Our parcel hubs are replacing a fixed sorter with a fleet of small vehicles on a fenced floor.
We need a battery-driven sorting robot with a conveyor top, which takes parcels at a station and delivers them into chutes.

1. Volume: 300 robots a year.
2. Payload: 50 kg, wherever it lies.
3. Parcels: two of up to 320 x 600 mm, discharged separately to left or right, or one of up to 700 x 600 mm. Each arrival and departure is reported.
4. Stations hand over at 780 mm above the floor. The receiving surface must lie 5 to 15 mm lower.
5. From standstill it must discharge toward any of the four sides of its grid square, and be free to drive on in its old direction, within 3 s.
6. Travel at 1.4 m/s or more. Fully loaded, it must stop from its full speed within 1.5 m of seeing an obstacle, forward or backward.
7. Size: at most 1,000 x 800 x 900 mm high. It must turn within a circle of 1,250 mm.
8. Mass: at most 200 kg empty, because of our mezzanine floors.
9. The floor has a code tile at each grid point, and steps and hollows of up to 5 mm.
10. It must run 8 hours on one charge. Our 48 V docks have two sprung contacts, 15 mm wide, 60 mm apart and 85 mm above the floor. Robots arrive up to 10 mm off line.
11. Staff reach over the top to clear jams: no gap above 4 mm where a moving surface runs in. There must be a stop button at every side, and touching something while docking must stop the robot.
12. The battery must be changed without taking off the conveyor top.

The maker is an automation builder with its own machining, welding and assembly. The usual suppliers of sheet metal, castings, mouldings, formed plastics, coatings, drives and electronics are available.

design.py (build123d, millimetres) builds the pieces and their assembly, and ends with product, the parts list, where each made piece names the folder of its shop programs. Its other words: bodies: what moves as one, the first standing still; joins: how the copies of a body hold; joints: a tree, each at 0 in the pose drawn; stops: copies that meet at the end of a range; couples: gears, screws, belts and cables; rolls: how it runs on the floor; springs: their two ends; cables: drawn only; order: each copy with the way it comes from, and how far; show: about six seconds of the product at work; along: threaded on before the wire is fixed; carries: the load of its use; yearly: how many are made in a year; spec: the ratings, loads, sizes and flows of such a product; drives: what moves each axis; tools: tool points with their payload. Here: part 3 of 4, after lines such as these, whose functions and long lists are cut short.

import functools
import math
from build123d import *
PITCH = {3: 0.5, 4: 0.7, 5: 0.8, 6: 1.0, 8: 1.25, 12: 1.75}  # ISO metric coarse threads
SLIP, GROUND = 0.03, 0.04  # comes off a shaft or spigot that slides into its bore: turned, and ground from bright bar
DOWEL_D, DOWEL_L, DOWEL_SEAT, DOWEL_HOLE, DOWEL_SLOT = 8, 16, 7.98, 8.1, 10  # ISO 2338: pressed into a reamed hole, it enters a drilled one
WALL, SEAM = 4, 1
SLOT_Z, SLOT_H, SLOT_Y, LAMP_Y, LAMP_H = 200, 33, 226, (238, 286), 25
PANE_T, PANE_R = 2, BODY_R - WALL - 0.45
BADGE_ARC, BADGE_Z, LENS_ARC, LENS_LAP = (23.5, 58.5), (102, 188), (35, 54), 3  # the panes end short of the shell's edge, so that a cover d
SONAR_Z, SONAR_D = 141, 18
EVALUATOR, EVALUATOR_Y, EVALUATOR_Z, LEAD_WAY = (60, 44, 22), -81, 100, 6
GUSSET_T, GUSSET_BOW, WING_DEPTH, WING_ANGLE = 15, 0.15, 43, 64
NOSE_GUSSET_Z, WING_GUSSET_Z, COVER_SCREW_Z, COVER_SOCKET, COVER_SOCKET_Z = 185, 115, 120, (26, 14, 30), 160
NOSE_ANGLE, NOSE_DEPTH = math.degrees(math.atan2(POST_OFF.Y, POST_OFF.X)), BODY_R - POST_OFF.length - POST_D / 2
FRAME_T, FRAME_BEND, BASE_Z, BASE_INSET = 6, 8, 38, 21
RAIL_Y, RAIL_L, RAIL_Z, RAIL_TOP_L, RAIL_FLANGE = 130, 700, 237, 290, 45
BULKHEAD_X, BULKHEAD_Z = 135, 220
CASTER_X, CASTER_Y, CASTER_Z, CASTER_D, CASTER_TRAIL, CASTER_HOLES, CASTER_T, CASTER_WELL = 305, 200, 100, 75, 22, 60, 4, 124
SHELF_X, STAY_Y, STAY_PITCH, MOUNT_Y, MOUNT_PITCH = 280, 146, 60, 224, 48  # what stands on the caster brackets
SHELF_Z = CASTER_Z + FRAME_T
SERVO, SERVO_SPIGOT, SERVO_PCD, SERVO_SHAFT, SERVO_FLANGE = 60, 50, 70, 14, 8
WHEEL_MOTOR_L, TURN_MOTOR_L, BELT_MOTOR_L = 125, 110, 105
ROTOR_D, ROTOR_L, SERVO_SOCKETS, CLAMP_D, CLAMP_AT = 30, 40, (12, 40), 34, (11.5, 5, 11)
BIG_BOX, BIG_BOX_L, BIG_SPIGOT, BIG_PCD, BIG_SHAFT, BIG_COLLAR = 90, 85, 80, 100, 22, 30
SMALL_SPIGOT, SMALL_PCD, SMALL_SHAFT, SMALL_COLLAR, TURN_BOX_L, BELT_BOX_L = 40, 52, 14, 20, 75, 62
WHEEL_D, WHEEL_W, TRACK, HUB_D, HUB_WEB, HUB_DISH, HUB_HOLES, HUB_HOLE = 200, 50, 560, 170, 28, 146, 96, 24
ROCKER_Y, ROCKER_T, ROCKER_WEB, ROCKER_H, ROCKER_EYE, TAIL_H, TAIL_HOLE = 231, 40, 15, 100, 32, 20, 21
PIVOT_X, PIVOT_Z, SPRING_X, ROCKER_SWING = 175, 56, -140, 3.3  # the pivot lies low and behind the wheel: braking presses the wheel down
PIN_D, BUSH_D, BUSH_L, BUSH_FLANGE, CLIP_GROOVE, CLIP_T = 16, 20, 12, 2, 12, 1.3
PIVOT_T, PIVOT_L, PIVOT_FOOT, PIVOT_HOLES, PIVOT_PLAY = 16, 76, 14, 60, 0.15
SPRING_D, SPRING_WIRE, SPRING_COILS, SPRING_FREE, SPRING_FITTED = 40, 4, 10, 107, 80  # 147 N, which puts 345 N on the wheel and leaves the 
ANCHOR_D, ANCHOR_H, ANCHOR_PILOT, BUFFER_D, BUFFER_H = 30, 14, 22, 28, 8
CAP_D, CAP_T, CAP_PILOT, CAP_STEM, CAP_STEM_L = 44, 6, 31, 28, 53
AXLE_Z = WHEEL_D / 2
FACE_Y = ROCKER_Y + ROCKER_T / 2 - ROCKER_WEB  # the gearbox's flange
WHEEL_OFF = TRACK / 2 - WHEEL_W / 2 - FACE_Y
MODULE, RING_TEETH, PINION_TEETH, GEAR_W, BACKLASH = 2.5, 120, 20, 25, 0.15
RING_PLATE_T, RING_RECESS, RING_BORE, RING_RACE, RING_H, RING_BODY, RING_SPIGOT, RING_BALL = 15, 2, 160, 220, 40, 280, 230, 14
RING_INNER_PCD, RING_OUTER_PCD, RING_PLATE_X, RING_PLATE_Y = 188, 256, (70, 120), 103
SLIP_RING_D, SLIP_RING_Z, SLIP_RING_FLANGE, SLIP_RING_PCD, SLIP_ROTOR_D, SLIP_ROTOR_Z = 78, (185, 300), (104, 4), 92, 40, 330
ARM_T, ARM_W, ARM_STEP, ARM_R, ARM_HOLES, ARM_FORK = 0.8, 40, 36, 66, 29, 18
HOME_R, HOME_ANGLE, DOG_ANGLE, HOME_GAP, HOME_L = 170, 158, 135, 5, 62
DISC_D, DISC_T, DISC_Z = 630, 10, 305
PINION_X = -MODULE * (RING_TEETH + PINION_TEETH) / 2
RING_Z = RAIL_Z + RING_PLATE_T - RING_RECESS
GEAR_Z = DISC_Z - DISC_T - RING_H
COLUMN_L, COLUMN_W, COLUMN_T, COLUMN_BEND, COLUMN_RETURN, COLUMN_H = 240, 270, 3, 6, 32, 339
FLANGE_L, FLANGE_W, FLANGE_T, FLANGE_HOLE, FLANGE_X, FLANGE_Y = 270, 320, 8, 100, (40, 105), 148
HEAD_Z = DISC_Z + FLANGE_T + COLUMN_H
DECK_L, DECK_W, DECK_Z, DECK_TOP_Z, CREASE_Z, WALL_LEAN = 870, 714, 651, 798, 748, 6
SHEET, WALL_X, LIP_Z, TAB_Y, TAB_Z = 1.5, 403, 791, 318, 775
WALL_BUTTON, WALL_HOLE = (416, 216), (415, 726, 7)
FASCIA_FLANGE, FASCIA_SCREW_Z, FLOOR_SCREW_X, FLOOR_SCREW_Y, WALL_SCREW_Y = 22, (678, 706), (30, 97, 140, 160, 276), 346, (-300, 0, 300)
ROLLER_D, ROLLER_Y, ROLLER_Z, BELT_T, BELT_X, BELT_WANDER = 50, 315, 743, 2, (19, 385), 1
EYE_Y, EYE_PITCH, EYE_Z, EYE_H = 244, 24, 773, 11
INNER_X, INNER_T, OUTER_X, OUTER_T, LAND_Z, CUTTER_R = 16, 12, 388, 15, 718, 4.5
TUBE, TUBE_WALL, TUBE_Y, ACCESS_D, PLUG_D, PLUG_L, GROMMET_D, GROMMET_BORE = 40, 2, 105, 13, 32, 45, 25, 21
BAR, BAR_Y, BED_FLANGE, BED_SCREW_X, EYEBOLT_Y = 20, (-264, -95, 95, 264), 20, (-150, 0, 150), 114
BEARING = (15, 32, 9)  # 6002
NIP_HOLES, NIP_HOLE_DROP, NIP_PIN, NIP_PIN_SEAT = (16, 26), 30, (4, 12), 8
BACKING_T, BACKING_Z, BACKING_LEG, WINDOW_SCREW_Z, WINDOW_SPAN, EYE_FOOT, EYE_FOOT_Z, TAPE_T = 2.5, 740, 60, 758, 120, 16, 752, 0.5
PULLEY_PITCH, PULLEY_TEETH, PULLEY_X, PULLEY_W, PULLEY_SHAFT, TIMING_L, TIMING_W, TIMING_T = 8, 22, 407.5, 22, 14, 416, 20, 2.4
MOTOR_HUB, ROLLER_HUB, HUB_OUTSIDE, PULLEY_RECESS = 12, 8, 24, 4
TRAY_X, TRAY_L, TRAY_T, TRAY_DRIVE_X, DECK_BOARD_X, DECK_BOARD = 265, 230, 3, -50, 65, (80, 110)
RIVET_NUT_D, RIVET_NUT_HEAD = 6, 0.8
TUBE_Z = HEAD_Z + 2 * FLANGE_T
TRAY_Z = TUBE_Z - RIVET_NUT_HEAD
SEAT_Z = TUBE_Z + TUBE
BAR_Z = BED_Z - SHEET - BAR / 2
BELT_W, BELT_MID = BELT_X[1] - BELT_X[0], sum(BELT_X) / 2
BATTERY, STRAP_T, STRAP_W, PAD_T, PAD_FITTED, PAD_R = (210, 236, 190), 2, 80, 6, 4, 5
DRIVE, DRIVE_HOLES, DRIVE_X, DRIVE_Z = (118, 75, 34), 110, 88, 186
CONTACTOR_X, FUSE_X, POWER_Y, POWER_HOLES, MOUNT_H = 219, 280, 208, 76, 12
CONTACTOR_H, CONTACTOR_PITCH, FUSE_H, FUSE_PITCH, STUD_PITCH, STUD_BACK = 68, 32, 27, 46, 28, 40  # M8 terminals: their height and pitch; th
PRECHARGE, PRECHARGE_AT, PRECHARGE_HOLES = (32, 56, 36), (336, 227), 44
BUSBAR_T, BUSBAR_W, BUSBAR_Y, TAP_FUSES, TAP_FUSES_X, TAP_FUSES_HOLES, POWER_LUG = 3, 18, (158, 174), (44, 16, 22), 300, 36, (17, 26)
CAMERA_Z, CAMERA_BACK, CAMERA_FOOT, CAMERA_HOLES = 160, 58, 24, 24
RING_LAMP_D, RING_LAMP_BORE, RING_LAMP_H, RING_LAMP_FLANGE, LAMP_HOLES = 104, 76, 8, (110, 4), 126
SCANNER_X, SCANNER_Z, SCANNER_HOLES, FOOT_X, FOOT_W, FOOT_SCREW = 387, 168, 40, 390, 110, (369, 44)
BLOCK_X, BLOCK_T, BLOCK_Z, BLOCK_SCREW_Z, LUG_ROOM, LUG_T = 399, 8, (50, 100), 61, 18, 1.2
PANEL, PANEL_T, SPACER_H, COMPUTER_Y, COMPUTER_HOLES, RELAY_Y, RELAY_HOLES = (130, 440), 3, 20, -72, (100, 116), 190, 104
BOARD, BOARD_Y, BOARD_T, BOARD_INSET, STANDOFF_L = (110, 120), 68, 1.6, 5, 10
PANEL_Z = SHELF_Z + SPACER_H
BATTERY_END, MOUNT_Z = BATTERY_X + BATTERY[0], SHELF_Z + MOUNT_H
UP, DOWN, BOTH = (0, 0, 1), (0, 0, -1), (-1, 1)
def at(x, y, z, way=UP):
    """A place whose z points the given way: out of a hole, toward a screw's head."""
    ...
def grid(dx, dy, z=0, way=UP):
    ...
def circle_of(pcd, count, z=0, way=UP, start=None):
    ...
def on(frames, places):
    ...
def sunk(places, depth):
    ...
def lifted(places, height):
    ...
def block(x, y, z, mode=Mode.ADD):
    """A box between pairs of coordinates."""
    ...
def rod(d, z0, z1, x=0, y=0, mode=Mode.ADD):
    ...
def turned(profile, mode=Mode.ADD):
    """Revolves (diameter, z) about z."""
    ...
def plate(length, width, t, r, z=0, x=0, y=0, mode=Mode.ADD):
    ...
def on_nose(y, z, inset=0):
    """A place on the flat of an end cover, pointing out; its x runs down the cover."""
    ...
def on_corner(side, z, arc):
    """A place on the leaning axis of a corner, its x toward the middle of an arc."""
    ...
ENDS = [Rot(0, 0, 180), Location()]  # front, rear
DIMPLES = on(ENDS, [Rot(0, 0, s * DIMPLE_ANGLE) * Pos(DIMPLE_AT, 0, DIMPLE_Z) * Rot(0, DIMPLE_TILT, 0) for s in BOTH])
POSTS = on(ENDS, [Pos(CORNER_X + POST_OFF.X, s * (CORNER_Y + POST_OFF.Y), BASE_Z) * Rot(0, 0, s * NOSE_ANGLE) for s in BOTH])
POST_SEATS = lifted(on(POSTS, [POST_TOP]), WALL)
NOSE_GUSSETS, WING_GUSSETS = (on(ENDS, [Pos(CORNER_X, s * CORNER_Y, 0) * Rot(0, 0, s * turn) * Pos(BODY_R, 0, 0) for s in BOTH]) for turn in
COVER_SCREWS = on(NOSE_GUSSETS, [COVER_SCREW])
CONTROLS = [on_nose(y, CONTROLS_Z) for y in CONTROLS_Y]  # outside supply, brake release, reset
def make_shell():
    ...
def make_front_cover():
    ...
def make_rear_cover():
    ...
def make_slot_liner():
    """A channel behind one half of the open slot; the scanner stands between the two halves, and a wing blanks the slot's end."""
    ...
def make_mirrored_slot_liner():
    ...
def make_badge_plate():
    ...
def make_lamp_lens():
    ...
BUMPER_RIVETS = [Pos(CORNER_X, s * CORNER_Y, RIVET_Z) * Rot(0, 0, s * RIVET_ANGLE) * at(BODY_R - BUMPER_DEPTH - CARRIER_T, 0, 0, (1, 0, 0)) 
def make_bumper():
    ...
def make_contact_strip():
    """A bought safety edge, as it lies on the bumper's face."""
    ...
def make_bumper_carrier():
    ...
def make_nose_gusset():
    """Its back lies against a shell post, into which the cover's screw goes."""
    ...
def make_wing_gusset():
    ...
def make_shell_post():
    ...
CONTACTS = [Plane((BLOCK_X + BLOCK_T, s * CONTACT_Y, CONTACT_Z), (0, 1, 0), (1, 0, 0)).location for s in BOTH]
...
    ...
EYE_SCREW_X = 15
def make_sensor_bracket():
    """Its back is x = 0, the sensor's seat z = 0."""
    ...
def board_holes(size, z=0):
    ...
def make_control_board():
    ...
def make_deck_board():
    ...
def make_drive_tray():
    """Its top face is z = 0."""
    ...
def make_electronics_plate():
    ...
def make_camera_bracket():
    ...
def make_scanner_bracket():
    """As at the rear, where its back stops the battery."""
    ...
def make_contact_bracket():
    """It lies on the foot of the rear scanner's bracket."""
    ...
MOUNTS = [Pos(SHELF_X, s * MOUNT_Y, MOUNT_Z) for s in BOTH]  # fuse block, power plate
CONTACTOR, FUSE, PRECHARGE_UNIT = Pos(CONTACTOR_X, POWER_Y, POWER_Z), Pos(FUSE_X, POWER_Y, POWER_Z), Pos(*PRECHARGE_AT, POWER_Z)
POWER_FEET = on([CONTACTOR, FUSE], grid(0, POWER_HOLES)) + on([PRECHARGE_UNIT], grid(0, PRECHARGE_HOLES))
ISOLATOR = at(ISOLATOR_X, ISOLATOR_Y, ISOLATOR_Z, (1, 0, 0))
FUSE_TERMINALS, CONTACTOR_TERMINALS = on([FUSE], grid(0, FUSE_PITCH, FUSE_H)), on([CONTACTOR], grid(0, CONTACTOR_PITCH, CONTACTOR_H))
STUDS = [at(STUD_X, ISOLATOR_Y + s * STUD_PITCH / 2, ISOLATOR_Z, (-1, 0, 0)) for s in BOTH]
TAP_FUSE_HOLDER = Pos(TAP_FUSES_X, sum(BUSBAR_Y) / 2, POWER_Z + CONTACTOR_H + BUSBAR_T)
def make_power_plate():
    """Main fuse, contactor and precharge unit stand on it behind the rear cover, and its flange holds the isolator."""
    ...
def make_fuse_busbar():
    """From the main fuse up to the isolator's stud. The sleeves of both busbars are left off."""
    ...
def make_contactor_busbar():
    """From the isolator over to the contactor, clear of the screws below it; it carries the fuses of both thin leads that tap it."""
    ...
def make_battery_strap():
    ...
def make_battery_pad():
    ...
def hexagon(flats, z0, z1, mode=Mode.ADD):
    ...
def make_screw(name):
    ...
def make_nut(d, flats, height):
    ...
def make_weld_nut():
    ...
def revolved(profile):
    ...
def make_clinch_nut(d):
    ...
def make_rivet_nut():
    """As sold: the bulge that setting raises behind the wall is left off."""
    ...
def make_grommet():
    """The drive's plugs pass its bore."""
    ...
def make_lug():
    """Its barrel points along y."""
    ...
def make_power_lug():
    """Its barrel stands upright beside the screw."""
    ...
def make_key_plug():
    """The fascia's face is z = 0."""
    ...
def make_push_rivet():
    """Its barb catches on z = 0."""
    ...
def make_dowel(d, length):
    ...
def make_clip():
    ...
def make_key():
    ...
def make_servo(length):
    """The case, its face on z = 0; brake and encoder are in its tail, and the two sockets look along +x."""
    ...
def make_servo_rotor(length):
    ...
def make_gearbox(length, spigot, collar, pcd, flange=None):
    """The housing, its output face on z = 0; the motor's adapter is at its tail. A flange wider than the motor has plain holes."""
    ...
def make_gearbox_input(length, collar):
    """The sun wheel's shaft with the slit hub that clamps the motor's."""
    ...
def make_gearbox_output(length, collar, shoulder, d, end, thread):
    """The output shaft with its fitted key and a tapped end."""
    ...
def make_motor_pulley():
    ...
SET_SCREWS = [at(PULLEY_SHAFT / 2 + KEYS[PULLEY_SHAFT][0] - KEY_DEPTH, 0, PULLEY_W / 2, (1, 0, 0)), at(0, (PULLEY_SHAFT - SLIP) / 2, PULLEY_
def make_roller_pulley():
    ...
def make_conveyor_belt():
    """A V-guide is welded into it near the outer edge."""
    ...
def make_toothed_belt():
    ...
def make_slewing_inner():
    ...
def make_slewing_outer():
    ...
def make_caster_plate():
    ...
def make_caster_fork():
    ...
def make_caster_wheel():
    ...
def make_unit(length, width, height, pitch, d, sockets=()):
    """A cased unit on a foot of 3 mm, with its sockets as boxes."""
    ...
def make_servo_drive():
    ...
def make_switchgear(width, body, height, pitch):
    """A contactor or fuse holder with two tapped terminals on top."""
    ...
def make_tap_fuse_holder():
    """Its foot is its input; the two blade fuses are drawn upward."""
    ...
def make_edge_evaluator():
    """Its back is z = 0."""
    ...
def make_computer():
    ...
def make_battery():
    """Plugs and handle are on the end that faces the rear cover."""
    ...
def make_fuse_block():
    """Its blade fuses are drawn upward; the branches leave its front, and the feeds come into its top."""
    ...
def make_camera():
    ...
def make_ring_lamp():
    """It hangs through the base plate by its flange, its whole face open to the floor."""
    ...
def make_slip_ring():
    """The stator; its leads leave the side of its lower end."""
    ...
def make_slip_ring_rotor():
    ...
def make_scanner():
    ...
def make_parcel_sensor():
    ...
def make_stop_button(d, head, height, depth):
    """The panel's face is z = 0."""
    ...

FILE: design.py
def make_panel_part(depth, front):
    """For a 22 mm hole; the panel's face is z = 0, and front is what stands before it."""
    return revolved([(0, -depth), (21, -depth), (21, -14), (22, -14), (22, 0), *front, (0, front[-1][1])])


def make_knob(depth, d, height):
    with BuildPart() as part:
        add(make_panel_part(depth, [(d, 0), (d, 2)]))
        plate(d - 4, 8, height - 2, 3, 2)
    return part.part


def make_isolator_body():
    """It clips onto the knob's stem behind the panel; its studs are on its back."""
    with BuildPart() as part:
        plate(46, 46, 24, 3, -38)
        rod(21, -30, -14, mode=Mode.SUBTRACT)
        for s in BOTH:
            rod(16, -STUD_BACK, -38, y=s * STUD_PITCH / 2)
            rod(8, -STUD_BACK - 15, -STUD_BACK, y=s * STUD_PITCH / 2)
    return part.part


def make_deck_plug():
    """A bulkhead plug, its thread toward -z."""
    with BuildPart() as part:
        hexagon(PLUG_D + 4, 0, 5)
        turned([(0, -FLANGE_T - 8), (PLUG_D, -FLANGE_T - 8), (PLUG_D, 0), (PLUG_D + 2, 0), (PLUG_D + 2, PLUG_L, 3), (0, PLUG_L)])
    return part.part


def make_cover_socket():
    with BuildPart() as part:
        Box(*COVER_SOCKET)
    return part.part


def make_lamp():
    with BuildPart() as part:
        block((-7, 0), (-8, 8), (-12, 12))
    return part.part


# ---------------------------------------------------------------- where the copies stand
AXLES = [Pos(0, s * FACE_Y, AXLE_Z) * Rot(-90 * s, 0, 0) for s in BOTH]  # left, right
PINS = [Pos(PIVOT_X, s * ROCKER_Y, PIVOT_Z) * Rot(-90 * s, 0, 0) for s in BOTH]
TURN_AT = Pos(PINION_X, 0, RAIL_Z) * Rot(0, 0, -90)
PINION_TURN = Rot(0, 0, 90 + 180 / PINION_TEETH)
BELT_DRIVES = on(ENDS, [MOTOR_AT])
WHEEL_MOTORS, TURN_MOTORS, BELT_MOTORS = sunk(AXLES, BIG_BOX_L), sunk([TURN_AT], TURN_BOX_L), sunk(BELT_DRIVES, BELT_BOX_L)
DRIVE_ROLLERS, IDLERS = (on(ENDS, [Pos(BELT_MID, s * ROLLER_Y, ROLLER_Z) * Rot(0, 90, 0)]) for s in (1, -1))
ROLLER_ENDS = [Rot(180, 0, 0) * Pos(0, 0, BELT_W / 2), Pos(0, 0, BELT_W / 2)]  # inner, outer
PULLEY_AT = Pos(0, 0, PULLEY_X - BELT_MID)
TRAYS = on(ENDS, [Pos(TRAY_X, 0, TRAY_Z)])
EYES = on(ENDS, [Pos(WALL_X + BACKING_T, s * EYE_Y, EYE_Z) for s in BOTH])
PANEL_AT, COLUMN_AT = Pos(-SHELF_X, 0, PANEL_Z), Pos(0, 0, DISC_Z + FLANGE_T)
UNITS = on(SIDES, RAIL_UNITS)  # left rear, left front, right front, right rear
SPRING_Z = AXLE_Z + TAIL_H / 2 - BASE_Z
CAP_Z = SPRING_Z + SPRING_FITTED
NUT_H, SHAFT_END = 10.8, PULLEY_X + PULLEY_W - PULLEY_RECESS - OUTER_X  # the second from the belt gearbox's face to its washer
WALL_BUTTONS = on(ENDS, [at(*WALL_BUTTON, DECK_TOP_Z)])
LENSES = on(ENDS, [on_corner(s, SLOT_Z + LAMP_H / 2 - 13, LENS_ARC) for s in BOTH])
BOARD_LIFT = STANDOFF_L - TRAY_T
FLIP = Rot(180, 0, 0)


PLACES = {
    "Base plate": [Pos(0, 0, BASE_Z)],
    "Frame rail": SIDES,
    "Bulkhead": on(ENDS, [Pos(BULKHEAD_X, 0, 0)]),
    "Caster bracket": on(SIDES, CASTERS[3:]),
    "Mirrored caster bracket": on(SIDES, CASTERS[1:2]),
    "Spring anchor": ANCHORS,
    "Caster plate": CASTERS,
    "Caster fork": CASTERS,
    "Caster wheel": on(CASTERS, [at(CASTER_TRAIL, 0, CASTER_D / 2 - CASTER_Z, (0, 1, 0))]),
    "Caster screw": on(CASTERS, grid(CASTER_HOLES, CASTER_HOLES, -CASTER_T, DOWN)),
    "Weld nut": on(CASTERS, grid(CASTER_HOLES, CASTER_HOLES, FRAME_T)),
    "Left rocker": AXLES[:1],
    "Right rocker": AXLES[1:],
    "Pivot bush": on(PINS, [Pos(0, 0, ROCKER_T / 2), FLIP * Pos(0, 0, ROCKER_T / 2)]),
    "Pivot block": PIVOTS,
    "Pivot pin": PINS,
    "Pivot clip": on(PINS, [Pos(0, 0, CLIP_AT), FLIP * Pos(0, 0, CLIP_AT)]),
    "Pivot set screw": lifted(PIVOTS, (PIN_D - GROUND) / 2 + 8),
    "Pivot screw": lifted(PIVOT_SCREWS, PIVOT_FOOT),
    "Wheel gearbox": AXLES,
    "Wheel gearbox input": AXLES,
    "Wheel gearbox output": AXLES,
    "Wheel gearbox screw": on(AXLES, circle_of(BIG_PCD, 4, -10, DOWN)),
    "Wheel motor": WHEEL_MOTORS,
    "Wheel motor rotor": WHEEL_MOTORS,
    "Motor screw": on(WHEEL_MOTORS + BELT_MOTORS + TURN_MOTORS, circle_of(SERVO_PCD, 4, -SERVO_FLANGE, DOWN)),
    "Hub clamp screw": on(WHEEL_MOTORS + BELT_MOTORS + TURN_MOTORS, [at(*CLAMP_AT, (0, 1, 0))]),
    "Wheel hub": lifted(AXLES, WHEEL_OFF),
    "Tyre": lifted(AXLES, WHEEL_OFF),
    "Wheel washer": lifted(AXLES, WHEEL_OFF + HUB_WEB),
    "Wheel screw": lifted(AXLES, WHEEL_OFF + HUB_WEB + 3),
    "Spring lock nut": lifted(ANCHORS, ANCHOR_H),
    "Droop buffer": lifted(ANCHORS, ANCHOR_H + NUT_H),
    "Bump buffer": lifted(ANCHORS, CAP_Z - CAP_STEM_L - BUFFER_H),
    "Wheel spring": lifted(ANCHORS, SPRING_Z),
    "Spring cap": lifted(ANCHORS, CAP_Z),
    "Spring bolt": lifted(ANCHORS, CAP_Z + CAP_T),

    "Ring lamp": [Pos(0, 0, BASE_Z)],
    "Ring lamp screw": circle_of(LAMP_HOLES, 4, BASE_Z + RING_LAMP_FLANGE[1]),
    "Camera bracket": [Location()],
    "Floor camera": [Pos(0, 0, CAMERA_Z)],
    "Camera screw": grid(CAMERA_HOLES, CAMERA_HOLES, CAMERA_Z + TRAY_T),
    "Camera bracket screw": lifted(CAMERA_FEET, TRAY_T),
    "Scanner bracket": ENDS,
    "Laser scanner": on(ENDS, [Pos(SCANNER_X, 0, SCANNER_Z)]),
    "Scanner screw": on(ENDS, on([Pos(SCANNER_X, 0, SCANNER_Z - TRAY_T)], grid(0, SCANNER_HOLES, 0, DOWN))),
    "Scanner bracket screw": on(ENDS[:1], lifted(SCANNER_FEET, TRAY_T)),
    "Contact bracket": [Location()],
    "Contact bracket screw": lifted(SCANNER_FEET, 2 * TRAY_T),
    "Contact block": [Location()],
    "Contact block screw": lifted(BLOCK_SCREWS, TRAY_T),
    "Charging contact": CONTACTS,
    "Contact holding screw": CONTACT_HOLDERS,
    "Contact lug": on(CONTACTS, [Rot(0, 180, 0)]),
    "Contact washer": on(CONTACTS, [at(0, 0, -LUG_T, DOWN)]),
    "Mount spacer": on(MOUNTS, grid(STAY_PITCH, MOUNT_PITCH, -MOUNT_H)),
    "Mount screw": on(MOUNTS, grid(STAY_PITCH, MOUNT_PITCH, TRAY_T)),
    "Terminal block": MOUNTS[:1],
    "Power plate": [Location()],
    "Contactor": [CONTACTOR],
    "Main fuse": [FUSE],
    "Precharge unit": [PRECHARGE_UNIT],
    "Power unit screw": lifted(POWER_FEET, 3),
    "Fuse busbar": [Location()],
    "Contactor busbar": [Location()],
    "Power lug": [FUSE_TERMINALS[1], CONTACTOR_TERMINALS[1]],
    "Terminal washer": lifted(FUSE_TERMINALS + CONTACTOR_TERMINALS + STUDS, BUSBAR_T),
    "Terminal screw": lifted(FUSE_TERMINALS + CONTACTOR_TERMINALS, BUSBAR_T + 2),
    "Terminal nut": lifted(STUDS, BUSBAR_T + 2),
    "Tap fuse holder": [TAP_FUSE_HOLDER],
    "Tap fuse screw": on([TAP_FUSE_HOLDER], grid(TAP_FUSES_HOLES, 0, 3)),
    "Isolator switch": [ISOLATOR],
    "Isolator body": [ISOLATOR],
    "Servo drive": [UNITS[0], UNITS[3], UNITS[1], *on(TRAYS, [Pos(TRAY_DRIVE_X, 0, 0)])],
    "Logic converter": UNITS[2:3],
    "Rail unit screw": on(UNITS, grid(DRIVE_HOLES, 0, 3)),
    "Electronics plate": [PANEL_AT],
    "Plate spacer": on([PANEL_AT], grid(STAY_PITCH, 2 * STAY_Y, -SPACER_H)),
    "Plate screw": on([PANEL_AT], grid(STAY_PITCH, 2 * STAY_Y, PANEL_T)),
    "Navigation computer": [PANEL_AT * Pos(0, COMPUTER_Y, PANEL_T)],
    "Safety relay": [PANEL_AT * Pos(0, RELAY_Y, PANEL_T)],
    "Plate unit screw": on([PANEL_AT * Pos(0, COMPUTER_Y, PANEL_T + 3)], grid(*COMPUTER_HOLES)) + on([PANEL_AT * Pos(0, RELAY_Y, PANEL_T + 3)], grid(RELAY_HOLES, 0)),
    "Control board": [PANEL_AT * Pos(0, BOARD_Y, STANDOFF_L)],
    "Deck board": on(TRAYS, [Pos(DECK_BOARD_X, 0, BOARD_LIFT)]),
    "Standoff": on(TRAYS, on([Pos(DECK_BOARD_X, 0, -TRAY_T)], board_holes(DECK_BOARD))) + on([PANEL_AT * Pos(0, BOARD_Y, 0)], board_holes(BOARD)),
    "Battery": [Pos(BATTERY_END, 0, BASE_Z)],
    "Battery pad": [Pos(SHELF_X, 0, BASE_Z + BATTERY[2] + PAD_FITTED - PAD_T)],
    "Battery strap": [Pos(SHELF_X, 0, 0)],
    "Battery strap screw": on([Pos(SHELF_X, 0, SHELF_Z + STRAP_T)], grid(STAY_PITCH, 2 * STAY_Y)),
    "Ring plate": [Pos(0, 0, RAIL_Z)],
    "Ring dowel": on(SIDES, lifted([RING_DOWEL], RAIL_Z - FRAME_T)),
    "Ring plate screw": on([Pos(0, 0, RAIL_Z + RING_PLATE_T - 7) * side for side in SIDES], RING_PLATE_HOLES),
    "Turntable gearbox": [TURN_AT],
    "Turntable gearbox input": [TURN_AT],
    "Turntable gearbox output": [TURN_AT * PINION_TURN],
    "Turntable gearbox screw": on([TURN_AT], circle_of(SMALL_PCD, 4, RING_PLATE_T - 5)),
    "Turntable motor": TURN_MOTORS,
    "Turntable motor rotor": TURN_MOTORS,
    "Pinion": lifted([TURN_AT * PINION_TURN], GEAR_Z - RAIL_Z),
    "Shaft washer": lifted(BELT_DRIVES, SHAFT_END) + lifted([TURN_AT], GEAR_Z + GEAR_W - RAIL_Z),
    "Slewing ring inner": [Pos(0, 0, RING_Z)],
    "Slewing ring outer": [Pos(0, 0, GEAR_Z)],
    "Ring screw": circle_of(RING_INNER_PCD, 8, RING_Z + RING_H - 12),
    "Home switch": [Pos(0, 0, DISC_Z - DISC_T - HOME_GAP) * HOME],
    "Home switch nut": [Pos(0, 0, RAIL_Z + RING_PLATE_T) * HOME],
    "Home dog": [Pos(0, 0, DISC_Z - DISC_T) * DOG * FLIP],
    "Slip ring": [Location()],
    "Slip ring rotor": [Location()],
    "Slip ring screw": circle_of(SLIP_RING_PCD, 4, RING_Z + SLIP_RING_FLANGE[1]),
    "Shell post": POSTS,
    "Post screw": on(POSTS, [at(0, 0, -FRAME_T, DOWN)]),
    "Front cover": ENDS[:1],
    "Rear cover": ENDS[1:],
    "Slot liner": ENDS,
    "Mirrored slot liner": ENDS,
    "Badge plate": on(ENDS, [on_corner(s, sum(BADGE_Z) / 2 - 13, BADGE_ARC) for s in BOTH]),
    "Lamp lens": LENSES,
    "Signal lamp": on(LENSES, [Pos(PANE_R - PANE_T - 0.15, 0, 0)]),
    "Nose gusset": NOSE_GUSSETS,
    "Wing gusset": WING_GUSSETS,
    "Cover screw": COVER_SCREWS,
    "Cover socket": on(NOSE_GUSSETS[::2], [Pos(COVER_SOCKET[0] / 2 + 2 - NOSE_DEPTH, -(GUSSET_T + COVER_SOCKET[1]) / 2, COVER_SOCKET_Z)]),
    "Bumper carrier": ENDS,
    "Bumper": ENDS,
    "Bumper rivet": on(ENDS, BUMPER_RIVETS),
    "Bumper contact strip": ENDS,
    "Edge evaluator": on(ENDS, [on_nose(EVALUATOR_Y, EVALUATOR_Z, WALL) * FLIP]),
    "Ultrasonic sensor": [ENDS[0] * on_nose(0, SONAR_Z)],
    "Ultrasonic sensor nut": [ENDS[0] * on_nose(0, SONAR_Z) * Pos(0, 0, -WALL) * FLIP],
    "Release socket": CONTROLS[:1],
    "Brake release switch": CONTROLS[1:2],
    "Reset button": CONTROLS[2:],
    "Shell": [Location()],
    "Shell screw": POST_SEATS,
    "Chassis stop button": DIMPLES,
    "Panel nut": on(sunk(DIMPLES + CONTROLS, WALL) + sunk([ISOLATOR], TRAY_T), [FLIP]),
    "Disc": [Pos(0, 0, DISC_Z)],
    "Disc screw": circle_of(RING_OUTER_PCD, 12, DISC_Z),
    "Column flange": [Pos(0, 0, DISC_Z), Pos(0, 0, HEAD_Z) * Rot(0, 0, 180)],
    "Column dowel": on([COLUMN_AT * FLIP, Pos(0, 0, HEAD_Z)], FLANGE_DOWELS),
    "Torque arm": [Location()],
    "Rotor screw": ARM_SCREWS,
    "Torque arm screw": [COLUMN_AT * Pos(ARM_R, 0, ARM_T)],
    "Column front": [COLUMN_AT],
    "Column back": [COLUMN_AT],
    "Column screw": on([COLUMN_AT, Pos(0, 0, HEAD_Z) * FLIP], FLANGE_HOLES),
    "Hatch": [COLUMN_AT * HATCH],
    "Hatch screw": on([COLUMN_AT * HATCH], lifted(HATCH_HOLES, SHEET)),
    "Deck plate": [Pos(0, 0, HEAD_Z + FLANGE_T)],
    "Deck tube": grid(0, 2 * TUBE_Y, TUBE_Z + TUBE / 2),
    "Deck plug": [at(0, 0, HEAD_Z + FLANGE_T, DOWN)],
    "Deck plug nut": [Pos(0, 0, TUBE_Z)],
    "Grommet": on(ENDS, [at(GROMMET_X, TUBE_Y + TUBE / 2, TUBE_Z + TUBE / 2, (0, 1, 0))]),
    "Inner side plate": ENDS,
    "Outer side plate": ENDS,
    "Module screw": on(ENDS, [at(x, s * TUBE_Y, SEAT_Z - TUBE_WALL, DOWN) for x in SEAT_X for s in BOTH]),
    "Bed bar": on(ENDS, [Pos(BELT_MID, y, BAR_Z) for y in BAR_Y]),
    "Inner bar screw": on(ENDS, [at(INNER_X - INNER_T, y, BAR_Z, (-1, 0, 0)) for y in BAR_Y]),
    "Outer bar screw": on(ENDS, [at(WALL_X, y, BAR_Z, (1, 0, 0)) for y in BAR_Y]),
    "Slider bed": ENDS,
    "Bed screw": on(ENDS, BED_SCREWS),
    "Drive roller tube": DRIVE_ROLLERS,
    "End stub": on(DRIVE_ROLLERS, ROLLER_ENDS[:1]),
    "Drive stub": on(DRIVE_ROLLERS, ROLLER_ENDS[1:]),
    "Idler roller tube": IDLERS,
    "Bearing cup": on(IDLERS, ROLLER_ENDS),
    "Idler shaft": IDLERS,
    "Drive bearing inner": lifted(on(DRIVE_ROLLERS, ROLLER_ENDS), COLLAR_L),
    "Drive bearing outer": lifted(on(DRIVE_ROLLERS, ROLLER_ENDS), COLLAR_L),
    "Idler bearing inner": sunk(on(IDLERS, ROLLER_ENDS), CUP_SEAT),
    "Idler bearing outer": sunk(on(IDLERS, ROLLER_ENDS), CUP_SEAT),
    "Inner tension block": on(ENDS, [Pos(INNER_X, -ROLLER_Y, ROLLER_Z) * Rot(0, 0, 90) * Rot(90, 0, 0)]),
    "Outer tension block": on(ENDS, [Pos(OUTER_X, -ROLLER_Y, ROLLER_Z) * Rot(0, 0, -90) * Rot(90, 0, 0)]),
    "Jack screw": on(ENDS, JACKS),
    "Conveyor belt": ENDS,
    "Drive nip guard": ENDS,
    "Idler nip guard": ENDS,
    "Guard pin": on(ENDS, [place for side in (1, -1) for place in guard_holes(side, GUARD_X[side][0] + NIP_PIN_SEAT, -1)]),
    "Drive guard screw": on(ENDS, guard_holes(1, WALL_X + BACKING_T, 1)),
    "Idler guard screw": on(ENDS, guard_holes(-1, OUTER_X, 1)),
    "Belt gearbox": BELT_DRIVES,
    "Belt gearbox input": BELT_DRIVES,
    "Belt gearbox output": BELT_DRIVES,
    "Belt gearbox screw": on(BELT_DRIVES, circle_of(SERVO_PCD, 4, OUTER_T)),
    "Belt motor": BELT_MOTORS,
    "Belt motor rotor": BELT_MOTORS,
    "Motor pulley": lifted(BELT_DRIVES, PULLEY_X - OUTER_X),
    "Roller pulley": on(DRIVE_ROLLERS, [PULLEY_AT]),
    "Roller key": on(DRIVE_ROLLERS, ROLLER_ENDS[1:]),
    "Pulley set screw": on(on(DRIVE_ROLLERS, [PULLEY_AT]), lifted(SET_SCREWS, 12)),
    "Toothed belt": ENDS,
    "Drive tray": TRAYS,
    "Tray screw": on(TRAYS, on([Pos(0, 0, -TRAY_T) * FLIP], TRAY_HOLES)),
    "Tray drive screw": on(TRAYS, on([Pos(TRAY_DRIVE_X, 0, 3)], grid(DRIVE_HOLES, 0))),
    "Sensor window": ENDS,
    "Window tape": ENDS,
    "Window backing": ENDS,
    "Window screw": on(ENDS, lifted(BACKING_SCREWS, BACKING_T) + lifted(EYE_FEET, BACKING_T + SHEET)),
    "Sensor bracket": EYES,
    "Parcel sensor": EYES,
    "Sensor screw": on(EYES, [at(EYE_SCREW_X, s * EYE_PITCH / 2, EYE_H) for s in BOTH]),
    "Divider": [Location()],
    "Nose strip": ENDS,
    "Strip screw": DIVIDER_SCREWS + on(ENDS, STRIP_SCREWS),
    "End wall": ENDS,
    "Wall screw": on(ENDS, WALL_SCREWS[::2]),
    "Deck stop button": WALL_BUTTONS,
    "Deck button nut": on(WALL_BUTTONS, [Pos(0, 0, -SHEET) * FLIP]),
    "Fascia": SIDES,
    "Fascia screw": on(ENDS, FASCIA_SCREWS),
    "Key hole plug": on(ENDS, KEY_HOLES),
    "Corner screw": on(ENDS, CORNER_SCREWS),
    "Clinch nut": on(SIDES, [at(s * x, FLOOR_SCREW_Y, DECK_Z + SHEET) for s in BOTH for x in FLOOR_SCREW_X]),
    "Deck floor": ENDS,
    "Floor screw": on(ENDS, FLOOR_SCREWS) + on(ENDS, TAB_SCREW),
}
PLACES["Shaft screw"] = lifted(PLACES["Shaft washer"], 1.5)
PLACES["Contact screw"] = lifted(PLACES["Contact washer"], 1.5)
PLACES["Rivet nut"] = sunk(PLACES["Tray screw"], TRAY_T + RIVET_NUT_HEAD)
for nut, screw, grip in (("Hatch nut", "Hatch screw", SHEET + COLUMN_T), ("Tray nut", "Tray drive screw", 3 + TRAY_T), ("Plate nut", "Plate unit screw", 3 + PANEL_T), ("Sensor nut", "Sensor screw", EYE_H + SHEET)):
    PLACES[nut] = on(sunk(PLACES[screw], grip), [FLIP])
PLACES["Board screw"] = lifted(PLACES["Standoff"], STANDOFF_L + BOARD_T)

# The screws of the charging lugs and the power terminals have conical spring washers; all others have a nylon locking patch (DIN 267-28), which their standard names leave out
SCREWS = {
    "Caster screw": "ISO4762 M8x20", "Pivot set screw": "ISO4026 M6x8", "Pivot screw": "ISO4762 M6x20", "Wheel gearbox screw": "ISO4762 M6x25",
    "Motor screw": "ISO4762 M5x16", "Hub clamp screw": "ISO4762 M4x12", "Wheel screw": "ISO4762 M8x20", "Spring bolt": "ISO4762 M12x160", "Ring lamp screw": "ISO4762 M4x10",
    "Camera screw": "ISO4762 M3x8", "Camera bracket screw": "ISO7380 M4x8", "Scanner screw": "ISO7380 M4x10", "Scanner bracket screw": "ISO7380 M6x10",
    "Power unit screw": "ISO7380 M4x8", "Rail unit screw": "ISO7380 M4x8", "Plate screw": "ISO4762 M5x30", "Plate unit screw": "ISO7380 M4x8",
    "Board screw": "ISO4762 M3x8", "Battery strap screw": "ISO7380 M5x8", "Mount screw": "ISO7380 M5x20", "Ring plate screw": "ISO4762 M6x16",
    "Turntable gearbox screw": "ISO4762 M5x20", "Shaft screw": "ISO7380 M5x12", "Ring screw": "ISO4762 M8x40", "Home dog": "ISO7380 M6x8",
    "Post screw": "ISO7380 M5x16", "Cover screw": "ISO10642 M5x50", "Contact block screw": "ISO7380 M4x12", "Contact screw": "ISO4762 M6x10",
    "Contact bracket screw": "ISO7380 M6x12", "Contact holding screw": "ISO7380 M4x16", "Slip ring screw": "ISO4762 M4x16", "Rotor screw": "ISO4762 M3x8", "Torque arm screw": "ISO7380 M5x8",
    "Shell screw": "ISO7380 M5x16", "Disc screw": "ISO10642 M8x25", "Column screw": "ISO7380 M8x16", "Hatch screw": "ISO7380 M4x8",
    "Module screw": "ISO4762 M6x16", "Inner bar screw": "ISO10642 M6x25", "Outer bar screw": "ISO10642 M6x25", "Bed screw": "ISO7380 M4x10",
    "Jack screw": "ISO4762 M6x35", "Belt gearbox screw": "ISO7380 M5x25", "Pulley set screw": "ISO4026 M6x12", "Tray screw": "ISO7380 M4x16",
    "Tray drive screw": "ISO7380 M4x8", "Window screw": "ISO7380 M4x12", "Sensor screw": "ISO4762 M3x16", "Strip screw": "ISO10642 M3x8",
    "Wall screw": "ISO7380 M4x10", "Fascia screw": "ISO7380 M4x10", "Corner screw": "ISO7380 M4x10", "Floor screw": "ISO4762 M4x8",
    "Drive guard screw": "ISO7380 M4x30", "Idler guard screw": "ISO10642 M4x16", "Terminal screw": "ISO4762 M8x16", "Tap fuse screw": "ISO7380 M4x6",
}


def placed(name, piece=None):
    piece = make_screw(SCREWS[name]) if piece is None else piece
    return [place * piece for place in PLACES[name]]


if __name__ == "__main__":
    bearing_inner, bearing_outer = ring(20.4, BEARING[0], BEARING[2]), ring(BEARING[1], 20.5, BEARING[2])
    roller_tube, buffer = make_roller_tube(), ring(BUFFER_D, 12.2, BUFFER_H)
    dowel = make_dowel(DOWEL_D, DOWEL_L)
    assembly = Compound(children=[
        *placed("Base plate", make_base_plate()),  # Base plate
        *placed("Frame rail", make_frame_rail()),  # Frame rail
        *placed("Bulkhead", make_bulkhead()),  # Bulkhead
        *placed("Caster bracket", make_caster_bracket()),  # Caster bracket
        *placed("Mirrored caster bracket", make_mirrored_caster_bracket()),  # Mirrored caster bracket
        *placed("Spring anchor", make_spring_anchor()),  # Spring anchor
        *placed("Caster plate", make_caster_plate()),  # Caster plate
        *placed("Caster fork", make_caster_fork()),  # Caster fork
        *placed("Caster wheel", make_caster_wheel()),  # Caster wheel
        *placed("Caster screw"),  # Caster screw
        *placed("Weld nut", make_weld_nut()),  # Weld nut
        *placed("Left rocker", make_left_rocker()),  # Left rocker
        *placed("Right rocker", make_right_rocker()),  # Right rocker
        *placed("Pivot bush", revolved([(PIN_D, BUSH_FLANGE - BUSH_L), (BUSH_D + SLIP, BUSH_FLANGE - BUSH_L), (BUSH_D + SLIP, 0), (BUSH_D + 6, 0), (BUSH_D + 6, BUSH_FLANGE), (PIN_D, BUSH_FLANGE)])),  # Pivot bush
        *placed("Pivot block", make_pivot_block()),  # Pivot block
        *placed("Pivot pin", make_pivot_pin()),  # Pivot pin
        *placed("Pivot clip", make_clip()),  # Pivot clip
        *placed("Pivot set screw"),  # Pivot set screw
        *placed("Pivot screw"),  # Pivot screw
        *placed("Wheel gearbox", make_gearbox(BIG_BOX_L, BIG_SPIGOT, BIG_COLLAR, BIG_PCD, BIG_BOX)),  # Wheel gearbox
        *placed("Wheel gearbox input", make_gearbox_input(BIG_BOX_L, BIG_COLLAR)),  # Wheel gearbox input
        *placed("Wheel gearbox output", make_gearbox_output(BIG_BOX_L, BIG_COLLAR, WHEEL_OFF, BIG_SHAFT, WHEEL_OFF + HUB_WEB - 1, 8)),  # Wheel gearbox output
        *placed("Wheel gearbox screw"),  # Wheel gearbox screw
        *placed("Wheel motor", make_servo(WHEEL_MOTOR_L)),  # Wheel motor
        *placed("Wheel motor rotor", make_servo_rotor(WHEEL_MOTOR_L)),  # Wheel motor rotor
        *placed("Motor screw"),  # Motor screw
        *placed("Hub clamp screw"),  # Hub clamp screw
        *placed("Wheel hub", make_wheel_hub()),  # Wheel hub
        *placed("Tyre", make_tyre()),  # Tyre
        *placed("Wheel washer", ring(34, 8.4, 3)),  # Wheel washer
        *placed("Wheel screw"),  # Wheel screw
        *placed("Spring lock nut", make_nut(12, 18, NUT_H)),  # Spring lock nut
        *placed("Droop buffer", buffer),  # Droop buffer
        *placed("Bump buffer", buffer),  # Bump buffer
        *placed("Wheel spring", make_wheel_spring()),  # Wheel spring
        *placed("Spring cap", make_spring_cap()),  # Spring cap
        *placed("Spring bolt"),  # Spring bolt
        *placed("Ring lamp", make_ring_lamp()),  # Ring lamp
        *placed("Ring lamp screw"),  # Ring lamp screw
        *placed("Camera bracket", make_camera_bracket()),  # Camera bracket
        *placed("Floor camera", make_camera()),  # Floor camera
        *placed("Camera screw"),  # Camera screw
        *placed("Camera bracket screw"),  # Camera bracket screw
        *placed("Scanner bracket", make_scanner_bracket()),  # Scanner bracket
        *placed("Laser scanner", make_scanner()),  # Laser scanner
        *placed("Scanner screw"),  # Scanner screw
        *placed("Scanner bracket screw"),  # Scanner bracket screw
        *placed("Contact bracket", make_contact_bracket()),  # Contact bracket
        *placed("Contact bracket screw"),  # Contact bracket screw
        *placed("Contact block", make_contact_block()),  # Contact block
        *placed("Contact block screw"),  # Contact block screw
        *placed("Charging contact", make_charging_contact()),  # Charging contact
        *placed("Contact holding screw"),  # Contact holding screw
        *placed("Contact lug", make_lug()),  # Contact lug
        *placed("Contact washer", ring(14, 6.4, 1.5)),  # Contact washer
        *placed("Contact screw"),  # Contact screw
        *placed("Mount spacer", ring(10, 5.3, MOUNT_H)),  # Mount spacer
        *placed("Mount screw"),  # Mount screw
        *placed("Terminal block", make_fuse_block()),  # Terminal block
        *placed("Power plate", make_power_plate()),  # Power plate
        *placed("Contactor", make_switchgear(48, CONTACTOR_H - 10, CONTACTOR_H, CONTACTOR_PITCH)),  # Contactor
        *placed("Main fuse", make_switchgear(28, FUSE_H - 4, FUSE_H, FUSE_PITCH)),  # Main fuse
        *placed("Precharge unit", make_unit(*PRECHARGE, (0, PRECHARGE_HOLES), 4, [((-6, 6), (-14, 14), (PRECHARGE[2], PRECHARGE[2] + 6))])),  # Precharge unit
        *placed("Isolator switch", make_knob(30, 36, 15)),  # Isolator switch
        *placed("Isolator body", make_isolator_body()),  # Isolator body
        *placed("Power unit screw"),  # Power unit screw
        *placed("Fuse busbar", make_fuse_busbar()),  # Fuse busbar
        *placed("Contactor busbar", make_contactor_busbar()),  # Contactor busbar
        *placed("Power lug", make_power_lug()),  # Power lug
        *placed("Terminal washer", ring(18, 8.4, 2)),  # Terminal washer
        *placed("Terminal screw"),  # Terminal screw
        *placed("Terminal nut", make_nut(8, 13, 6.8)),  # Terminal nut
        *placed("Tap fuse holder", make_tap_fuse_holder()),  # Tap fuse holder
        *placed("Tap fuse screw"),  # Tap fuse screw
        *placed("Servo drive", make_servo_drive()),  # Servo drive
        *placed("Logic converter", make_unit(*DRIVE, (DRIVE_HOLES, 0), 4, [((-43, 43), (DRIVE[1] / 2, DRIVE[1] / 2 + 2), (14, 28))])),  # Logic converter
        *placed("Rail unit screw"),  # Rail unit screw
        *placed("Electronics plate", make_electronics_plate()),  # Electronics plate
        *placed("Plate spacer", ring(10, 5.3, SPACER_H)),  # Plate spacer
        *placed("Plate screw"),  # Plate screw
        *placed("Navigation computer", make_computer()),  # Navigation computer
        *placed("Safety relay", make_unit(RELAY_HOLES + 10, 45, 40, (RELAY_HOLES, 0), 4, [((-42, 42), (-8, 8), (40, 44))])),  # Safety relay
        *placed("Plate unit screw"),  # Plate unit screw
        *placed("Control board", make_control_board()),  # Control board
        *placed("Deck board", make_deck_board()),  # Deck board
        *placed("Standoff", ring(4.2, 3, STANDOFF_L)),  # Standoff
        *placed("Battery", make_battery()),  # Battery
        *placed("Battery pad", make_battery_pad()),  # Battery pad
        *placed("Battery strap", make_battery_strap()),  # Battery strap
        *placed("Battery strap screw"),  # Battery strap screw
        *placed("Ring plate", make_ring_plate()),  # Ring plate
        *placed("Ring dowel", dowel),  # Ring dowel
        *placed("Ring plate screw"),  # Ring plate screw
        *placed("Turntable gearbox", make_gearbox(TURN_BOX_L, SMALL_SPIGOT, SMALL_COLLAR, SMALL_PCD)),  # Turntable gearbox
        *placed("Turntable gearbox input", make_gearbox_input(TURN_BOX_L, SMALL_COLLAR)),  # Turntable gearbox input
        *placed("Turntable gearbox output", make_gearbox_output(TURN_BOX_L, SMALL_COLLAR, GEAR_Z - RAIL_Z, SMALL_SHAFT, GEAR_Z + GEAR_W - RAIL_Z - 1, 5)),  # Turntable gearbox output
        *placed("Turntable gearbox screw"),  # Turntable gearbox screw
        *placed("Turntable motor", make_servo(TURN_MOTOR_L)),  # Turntable motor
        *placed("Turntable motor rotor", make_servo_rotor(TURN_MOTOR_L)),  # Turntable motor rotor
        *placed("Pinion", make_pinion()),  # Pinion
        *placed("Shaft washer", ring(22, 5.3, 1.5)),  # Shaft washer
        *placed("Slewing ring inner", make_slewing_inner()),  # Slewing ring inner
        *placed("Slewing ring outer", make_slewing_outer()),  # Slewing ring outer
        *placed("Ring screw"),  # Ring screw
        *placed("Home switch", revolved([(0, -HOME_L), (12, -HOME_L), (12, 0), (0, 0)])),  # Home switch
        *placed("Home switch nut", make_nut(12, 17, 4)),  # Home switch nut
        *placed("Home dog"),  # Home dog
        *placed("Slip ring", make_slip_ring()),  # Slip ring
        *placed("Slip ring rotor", make_slip_ring_rotor()),  # Slip ring rotor
        *placed("Slip ring screw"),  # Slip ring screw
        *placed("Shell post", make_shell_post()),  # Shell post
        *placed("Post screw"),  # Post screw
        *placed("Front cover", make_front_cover()),  # Front cover
        *placed("Rear cover", make_rear_cover()),  # Rear cover

        *placed("Slot liner", make_slot_liner()),  # Slot liner
        *placed("Mirrored slot liner", make_mirrored_slot_liner()),  # Mirrored slot liner
        *placed("Badge plate", make_badge_plate()),  # Badge plate
        *placed("Lamp lens", make_lamp_lens()),  # Lamp lens
        *placed("Signal lamp", make_lamp()),  # Signal lamp
        *placed("Nose gusset", make_nose_gusset()),  # Nose gusset
        *placed("Wing gusset", make_wing_gusset()),  # Wing gusset
        *placed("Cover screw"),  # Cover screw
        *placed("Cover socket", make_cover_socket()),  # Cover socket
        *placed("Bumper carrier", make_bumper_carrier()),  # Bumper carrier
        *placed("Bumper", make_bumper()),  # Bumper
        *placed("Bumper rivet", make_push_rivet()),  # Bumper rivet
        *placed("Bumper contact strip", make_contact_strip()),  # Bumper contact strip
        *placed("Edge evaluator", make_edge_evaluator()),  # Edge evaluator
        *placed("Ultrasonic sensor", revolved([(0, -36), (SONAR_D, -36), (SONAR_D, 0), (SONAR_D + 4, 0), (SONAR_D + 3, 1.5), (0, 1.5)])),  # Ultrasonic sensor
        *placed("Ultrasonic sensor nut", make_nut(SONAR_D, 24, 4)),  # Ultrasonic sensor nut
        *placed("Release socket", make_panel_part(30, [(27, 0), (27, 2), (25, 3)])),  # Release socket
        *placed("Brake release switch", make_knob(36, 28, 9)),  # Brake release switch
        *placed("Reset button", make_panel_part(36, [(28, 0), (28, 2), (20, 2), (20, 3)])),  # Reset button
        *placed("Shell", make_shell()),  # Shell
        *placed("Shell screw"),  # Shell screw
        *placed("Chassis stop button", make_stop_button(22, 38, 20, 38)),  # Chassis stop button
        *placed("Panel nut", make_nut(22, 27, 5)),  # Panel nut
        *placed("Disc", make_disc()),  # Disc
        *placed("Disc screw"),  # Disc screw
        *placed("Column flange", make_column_flange()),  # Column flange
        *placed("Column dowel", dowel),  # Column dowel
        *placed("Torque arm", make_torque_arm()),  # Torque arm
        *placed("Rotor screw"),  # Rotor screw
        *placed("Torque arm screw"),  # Torque arm screw
        *placed("Column front", make_column_front()),  # Column front
        *placed("Column back", make_column_back()),  # Column back
        *placed("Column screw"),  # Column screw
        *placed("Hatch", make_hatch()),  # Hatch
        *placed("Hatch screw"),  # Hatch screw
        *placed("Deck plate", make_deck_plate()),  # Deck plate
        *placed("Deck tube", make_deck_tube()),  # Deck tube
        *placed("Deck plug", make_deck_plug()),  # Deck plug
        *placed("Deck plug nut", make_nut(PLUG_D, 36, 5)),  # Deck plug nut
        *placed("Grommet", make_grommet()),  # Grommet
        *placed("Rivet nut", make_rivet_nut()),  # Rivet nut
        *placed("Inner side plate", make_inner_side_plate()),  # Inner side plate
        *placed("Outer side plate", make_outer_side_plate()),  # Outer side plate
        *placed("Module screw"),  # Module screw
        *placed("Bed bar", make_bed_bar()),  # Bed bar
        *placed("Inner bar screw"),  # Inner bar screw
        *placed("Outer bar screw"),  # Outer bar screw
        *placed("Slider bed", make_slider_bed()),  # Slider bed
        *placed("Bed screw"),  # Bed screw
        *placed("Drive roller tube", roller_tube),  # Drive roller tube
        *placed("End stub", make_end_stub()),  # End stub
        *placed("Drive stub", make_drive_stub()),  # Drive stub
        *placed("Idler roller tube", roller_tube),  # Idler roller tube
        *placed("Bearing cup", make_bearing_cup()),  # Bearing cup
        *placed("Idler shaft", make_idler_shaft()),  # Idler shaft
        *placed("Drive bearing inner", bearing_inner),  # Drive bearing inner
        *placed("Drive bearing outer", bearing_outer),  # Drive bearing outer
        *placed("Idler bearing inner", bearing_inner),  # Idler bearing inner
        *placed("Idler bearing outer", bearing_outer),  # Idler bearing outer
        *placed("Inner tension block", make_inner_tension_block()),  # Inner tension block
        *placed("Outer tension block", make_outer_tension_block()),  # Outer tension block
        *placed("Jack screw"),  # Jack screw
        *placed("Conveyor belt", make_conveyor_belt()),  # Conveyor belt
        *placed("Drive nip guard", make_drive_nip_guard()),  # Drive nip guard
        *placed("Idler nip guard", make_idler_nip_guard()),  # Idler nip guard
        *placed("Guard pin", make_dowel(*NIP_PIN)),  # Guard pin
        *placed("Drive guard screw"),  # Drive guard screw
        *placed("Idler guard screw"),  # Idler guard screw
        *placed("Belt gearbox", make_gearbox(BELT_BOX_L, SERVO_SPIGOT, SMALL_COLLAR, SERVO_PCD, SERVO)),  # Belt gearbox
        *placed("Belt gearbox input", make_gearbox_input(BELT_BOX_L, SMALL_COLLAR)),  # Belt gearbox input
        *placed("Belt gearbox output", make_gearbox_output(BELT_BOX_L, SMALL_COLLAR, PULLEY_X - OUTER_X - MOTOR_HUB, SMALL_SHAFT, SHAFT_END - 1, 5)),  # Belt gearbox output
        *placed("Belt gearbox screw"),  # Belt gearbox screw
        *placed("Belt motor", make_servo(BELT_MOTOR_L)),  # Belt motor
        *placed("Belt motor rotor", make_servo_rotor(BELT_MOTOR_L)),  # Belt motor rotor
        *placed("Motor pulley", make_motor_pulley()),  # Motor pulley
        *placed("Roller pulley", make_roller_pulley()),  # Roller pulley
        *placed("Roller key", make_key()),  # Roller key
        *placed("Pulley set screw"),  # Pulley set screw
        *placed("Toothed belt", make_toothed_belt()),  # Toothed belt
        *placed("Drive tray", make_drive_tray()),  # Drive tray
        *placed("Tray screw"),  # Tray screw
        *placed("Tray drive screw"),  # Tray drive screw
        *placed("Sensor window", make_sensor_window()),  # Sensor window
        *placed("Window tape", make_window_tape()),  # Window tape
        *placed("Window backing", make_window_backing()),  # Window backing
        *placed("Window screw"),  # Window screw
        *placed("Sensor bracket", make_sensor_bracket()),  # Sensor bracket
        *placed("Parcel sensor", make_parcel_sensor()),  # Parcel sensor
        *placed("Sensor screw"),  # Sensor screw
        *placed("Divider", make_divider()),  # Divider
        *placed("Nose strip", make_nose_strip()),  # Nose strip
        *placed("Strip screw"),  # Strip screw
        *placed("End wall", make_end_wall()),  # End wall
        *placed("Wall screw"),  # Wall screw
        *placed("Deck stop button", make_stop_button(16, 24, 15, 26)),  # Deck stop button
        *placed("Deck button nut", ring(19.5, 16, 4)),  # Deck button nut
        *placed("Fascia", make_fascia()),  # Fascia
        *placed("Fascia screw"),  # Fascia screw
        *placed("Key hole plug", make_key_plug()),  # Key hole plug
        *placed("Corner screw"),  # Corner screw
        *placed("Clinch nut", make_clinch_nut(4)),  # Clinch nut
        *placed("Hatch nut", make_clinch_nut(4)),  # Hatch nut
        *placed("Tray nut", make_clinch_nut(4)),  # Tray nut
        *placed("Plate nut", make_clinch_nut(4)),  # Plate nut
        *placed("Sensor nut", make_clinch_nut(3)),  # Sensor nut
        *placed("Deck floor", make_deck_floor()),  # Deck floor
        *placed("Floor screw"),  # Floor screw
        *placed("Shaft screw"),  # Shaft screw
        *placed("Board screw"),  # Board screw
    ])


# ---------------------------------------------------------------- product
def every(*names):
    return [f"{name}-{k + 1}" for name in names for k in range(len(PLACES[name]))]


def share(k, *names, of=2):
    """The copies that belong to the k-th of several like sub-assemblies."""
    return [copy for name in names for n in [len(PLACES[name]) // of] for copy in every(name)[k * n:(k + 1) * n]]


def place_of(copy):
    name, _, number = copy.rpartition("-")
    return PLACES[name][int(number) - 1]


def xyz(place, x=0, y=0, z=0):
    return [round(v, 3) for v in (place * Pos(x, y, z)).position]


def way_of(place, x=0, y=0, z=1):
    return [round(v, 4) for v in (place * Pos(x, y, z)).position - place.position]


def put(copies, way=UP, travel=60):
    return [{"put": copies, "from": list(way), "travel": travel}]


def along_axes(copies, sign=1, travel=40):
    """Each copy comes in along its own z; those that come the same way share a step."""
    ways = {}
    for copy in copies:
        ways.setdefault(tuple(way_of(place_of(copy), z=sign)), []).append(copy)
    return [step for way, group in ways.items() for step in put(group, way, travel)]


def group(name, steps, way=UP, travel=300):
    return [{"group": name, "steps": steps}, *put(["@" + name], way, travel)]


def made(name, material, finish, **more):
    return {name: {"folder": name.lower().replace(" ", "_"), "material": material, "finish": finish, **more}}


def bought(name, what, finish, grams, material="steel", threads=(), **more):
    return {name: {"bought": what, "finish": finish, "material": material, "grams": grams, **({"threads": list(threads)} if threads else {}), **more}}


def tapped(places, d, depth, pitch=None, male=False):
    return [{"male": male, "d": d, "pitch": pitch or PITCH[d], "from": xyz(p), "to": xyz(p, z=-depth)} for p in places]


def servo_set(name, motor, motor_grams, gearbox, grams, length, shaft_end, end_thread, face_threads):
    adapter = tapped(circle_of(SERVO_PCD, 4, -length, DOWN), 5, 12)
    return {
        **bought(f"{name} motor", motor, "black paint", motor_grams - 310, "aluminium"),
        **bought(f"{name} motor rotor", motor, "steel", 310),
        **bought(f"{name} gearbox", gearbox, "aluminium", grams[0], threads=adapter + face_threads),
        **bought(f"{name} gearbox input", gearbox, "steel", grams[1], threads=tapped([at(CLAMP_AT[0], -0.75, CLAMP_AT[2] - length, (0, 1, 0))], 4, 10)),
        **bought(f"{name} gearbox output", gearbox, "steel", grams[2], threads=tapped([at(0, 0, shaft_end)], end_thread, 2.5 * end_thread)),
    }


STEEL, SHEET_STEEL, ALUMINIUM, ALUMINIUM_SHEET = "mild steel S235", "steel DC01", "aluminium 6061-T6", "aluminium 5052-H32"
SHELL_ORANGE, DECK_ORANGE, BLACK, COVER_BLACK, SMOKED, RED = "#ec6226 paint", "#f58232 paint", "#171819 paint", "#232425 plastic", "#0b0d12 plastic", "#d02a24 plastic"
ORIGIN, FACE_THREADS = [Location()], tapped(circle_of(SMALL_PCD, 4), 5, 12)
CASTER_NAME, SLEWING_NAME = "swivel caster, 75 mm polyurethane wheel, 150 kg", "four-point ball slewing ring, sealed, 160 bore, 120 outer teeth of module 2.5"
SLIP_RING_NAME = "flanged slip ring, 4 rings of 48 V 30 A and 12 of 2 A for CAN and signals"
PIECES = {
    **made("Shell", "ABS", SHELL_ORANGE),
    **made("Front cover", "ABS", COVER_BLACK),
    **made("Rear cover", "ABS", COVER_BLACK),
    **made("Slot liner", "ABS", "#0e0f10 plastic"),
    **made("Mirrored slot liner", "ABS", "#0e0f10 plastic"),
    **made("Badge plate", "acrylic", "#3b3d40 plastic"),
    **made("Lamp lens", "acrylic", "#5c605e plastic"),
    **made("Nose gusset", "ABS", COVER_BLACK),
    **made("Wing gusset", "ABS", COVER_BLACK),
    **made("Bumper carrier", "ABS", COVER_BLACK),
    **made("Bumper", "foam", "black rubber"),
    **made("Shell post", ALUMINIUM, "aluminium"),
    **made("Contact block", "phenolic laminate", "#3a2a20 plastic"),
    **made("Charging contact", "copper", "nickel"),
    **made("Fuse busbar", "copper", "nickel"),
    **made("Contactor busbar", "copper", "nickel"),
    **{name: entry for piece in ("Base plate", "Frame rail", "Bulkhead", "Caster bracket", "Mirrored caster bracket", "Spring anchor", "Column flange", "Column front", "Column back", "Deck plate", "Deck tube")
       for name, entry in made(piece, STEEL, BLACK).items()},
    **made("Left rocker", ALUMINIUM, "aluminium"),
    **made("Right rocker", ALUMINIUM, "aluminium"),
    **made("Pivot block", ALUMINIUM, "aluminium"),
    **made("Pivot pin", "hardened shaft steel", "steel"),
    **made("Spring cap", ALUMINIUM, "aluminium"),
    **made("Wheel spring", "spring steel", "blackened steel"),
    **made("Wheel hub", ALUMINIUM, "aluminium"),
    **made("Tyre", "rubber NBR", "#3a3a3c rubber"),
    **made("Ring plate", ALUMINIUM, "aluminium"),
    **made("Pinion", "alloy steel 42CrMo4", "steel"),
    **made("Disc", ALUMINIUM, BLACK),
    **made("Hatch", SHEET_STEEL, BLACK),
    **made("Inner side plate", ALUMINIUM, "black anodised aluminium"),
    **made("Outer side plate", ALUMINIUM, "black anodised aluminium"),
    **made("Bed bar", "aluminium 6063-T6", "aluminium"),
    **made("Slider bed", "stainless steel 304", "stainless steel"),
    **made("Inner tension block", ALUMINIUM, "aluminium"),
    **made("Outer tension block", ALUMINIUM, "aluminium"),
    **made("Drive roller tube", STEEL, "zinc steel", folder="roller_tube"),
    **made("Idler roller tube", STEEL, "zinc steel", folder="roller_tube"),
    **made("Bearing cup", ALUMINIUM, "aluminium"),
    **made("End stub", "structural steel S355", "zinc steel"),
    **made("Drive stub", "structural steel S355", "zinc steel"),
    **made("Idler shaft", "steel C45", "blackened steel"),
    **made("Divider", SHEET_STEEL, DECK_ORANGE),
    **made("Nose strip", SHEET_STEEL, DECK_ORANGE),
    **made("End wall", SHEET_STEEL, DECK_ORANGE),
    **made("Fascia", SHEET_STEEL, DECK_ORANGE),
    **made("Deck floor", ALUMINIUM_SHEET, BLACK),
    **made("Sensor window", "acrylic", SMOKED),  # black to the eye and clear to infrared
    **made("Window backing", SHEET_STEEL, BLACK),
    **made("Drive nip guard", "aluminium 6063-T6", "black anodised aluminium"),
    **made("Idler nip guard", "aluminium 6063-T6", "black anodised aluminium"),
    **made("Sensor bracket", SHEET_STEEL, "zinc steel"),
    **made("Drive tray", ALUMINIUM_SHEET, "aluminium"),
    **made("Electronics plate", ALUMINIUM_SHEET, "aluminium"),
    **made("Camera bracket", STEEL, "zinc steel"),
    **made("Scanner bracket", STEEL, "zinc steel"),
    **made("Battery strap", SHEET_STEEL, "zinc steel"),
    **made("Contact bracket", STEEL, "zinc steel"),
    **made("Power plate", STEEL, "zinc steel"),
    **made("Torque arm", "stainless steel 304", "stainless steel"),
    **made("Battery pad", "foam", "black rubber"),
    **made("Control board", "FR4", "green plastic"),
    **made("Deck board", "FR4", "green plastic"),
    **servo_set("Wheel", "servo motor 48 V 400 W 1.27 N m 3000 rpm with encoder and 1 N m brake", 1700, "planetary gearbox 90, ratio 20, sealed", (2500, 140, 450), BIG_BOX_L, WHEEL_OFF + HUB_WEB - 1, 8, []),
    **servo_set("Turntable", "servo motor 48 V 200 W 0.64 N m 3000 rpm with encoder and 1.5 N m brake", 1300, "planetary gearbox 60, ratio 20, sealed", (950, 85, 165), TURN_BOX_L, GEAR_Z + GEAR_W - RAIL_Z - 1, 5, FACE_THREADS),
    **servo_set("Belt", "servo motor 48 V 400 W 1.27 N m 3000 rpm with encoder", 1300, "planetary gearbox 60, ratio 8, sealed, square flange", (800, 85, 115), BELT_BOX_L, SHAFT_END - 1, 5, tapped(circle_of(SERVO_PCD, 4), 5, 12)),
    **bought("Caster plate", CASTER_NAME, "zinc steel", 320),
    **bought("Caster fork", CASTER_NAME, "zinc steel", 320),
    **bought("Caster wheel", CASTER_NAME, "#3a3a3c rubber", 230, "polyurethane on aluminium"),
    **bought("Slewing ring inner", SLEWING_NAME, "steel", 4900),
    **bought("Slewing ring outer", SLEWING_NAME, "steel", 8900, threads=tapped(circle_of(RING_OUTER_PCD, 12, RING_H), 8, 20)),
    **bought("Weld nut", "hexagon weld nut DIN 929 M8", BLACK, 6, threads=tapped([at(0, 0, 6.5)], 8, 7.5)),
    **bought("Rivet nut", "flat-head blind rivet nut M4, 6 x 10", "zinc steel", 1, threads=tapped([at(0, 0, -4)], 4, 6)),
    **bought("Pivot bush", "flanged sintered bronze bush 16 x 20 x 12", "bronze", 13, "bronze"),
    **bought("Droop buffer", "rubber buffer 28 x 12 x 8", "black rubber", 5, "rubber"),
    **bought("Bump buffer", "rubber buffer 28 x 12 x 8", "black rubber", 5, "rubber"),
    **bought("Wheel washer", "shaft end washer 8.4 x 34 x 3", "zinc steel", 20),
    **bought("Shaft washer", "shaft end washer 5.3 x 22 x 1.5", "zinc steel", 4),
    **bought("Contact washer", "conical spring washer DIN 6796 6.4 x 14 x 1.5", "zinc steel", 1.5),  # drawn pressed flat
    **bought("Contact lug", "crimp lug 6 mm2 for M6", "nickel", 5, "copper"),
    **bought("Terminal washer", "conical spring washer DIN 6796 8.4 x 18 x 2", "zinc steel", 3),  # drawn pressed flat
    **bought("Power lug", "angled crimp lug 25 mm2 for M8", "nickel", 16, "copper"),
    **bought("Bumper rivet", "nylon push rivet for a 4.2 mm hole, grip 19", "black plastic", 0.4, "PA6"),
    **bought("Window tape", "double-sided acrylic foam tape 22 x 0.5, from the roll", "black rubber", 6, "foam"),
    **bought("Key hole plug", "rubber blanking plug for a 7 mm hole in 1.5 mm sheet", "#f58232 rubber", 0.2, "rubber"),
    **bought("Roller key", "parallel key DIN 6885 A 5 x 5 x 25", "steel", 5),
    **bought("Motor pulley", "steel timing pulley HTD 8M, 22 teeth, flanged, bore 14 with keyway", "blackened steel", 340),
    **bought("Roller pulley", "steel timing pulley HTD 8M, 22 teeth, bore 14 with keyway and two set screws", "blackened steel", 330, threads=tapped(lifted(SET_SCREWS, 16), 6, 15.5)),
    **bought("Toothed belt", "toothed belt HTD 416-8M-20", "black rubber", 46, "rubber"),  # its back is drawn, without the teeth
    **bought("Conveyor belt", "endless PVC conveyor belt 1413 x 364 x 2 with V-guide K6", "#3c3e40 rubber", 1250, "rubber"),
    **bought("Plate spacer", "spacer 5.3 x 10 x 20", "aluminium", 3, "aluminium"),
    **bought("Mount spacer", "spacer 5.3 x 10 x 12", "aluminium", 2, "aluminium"),
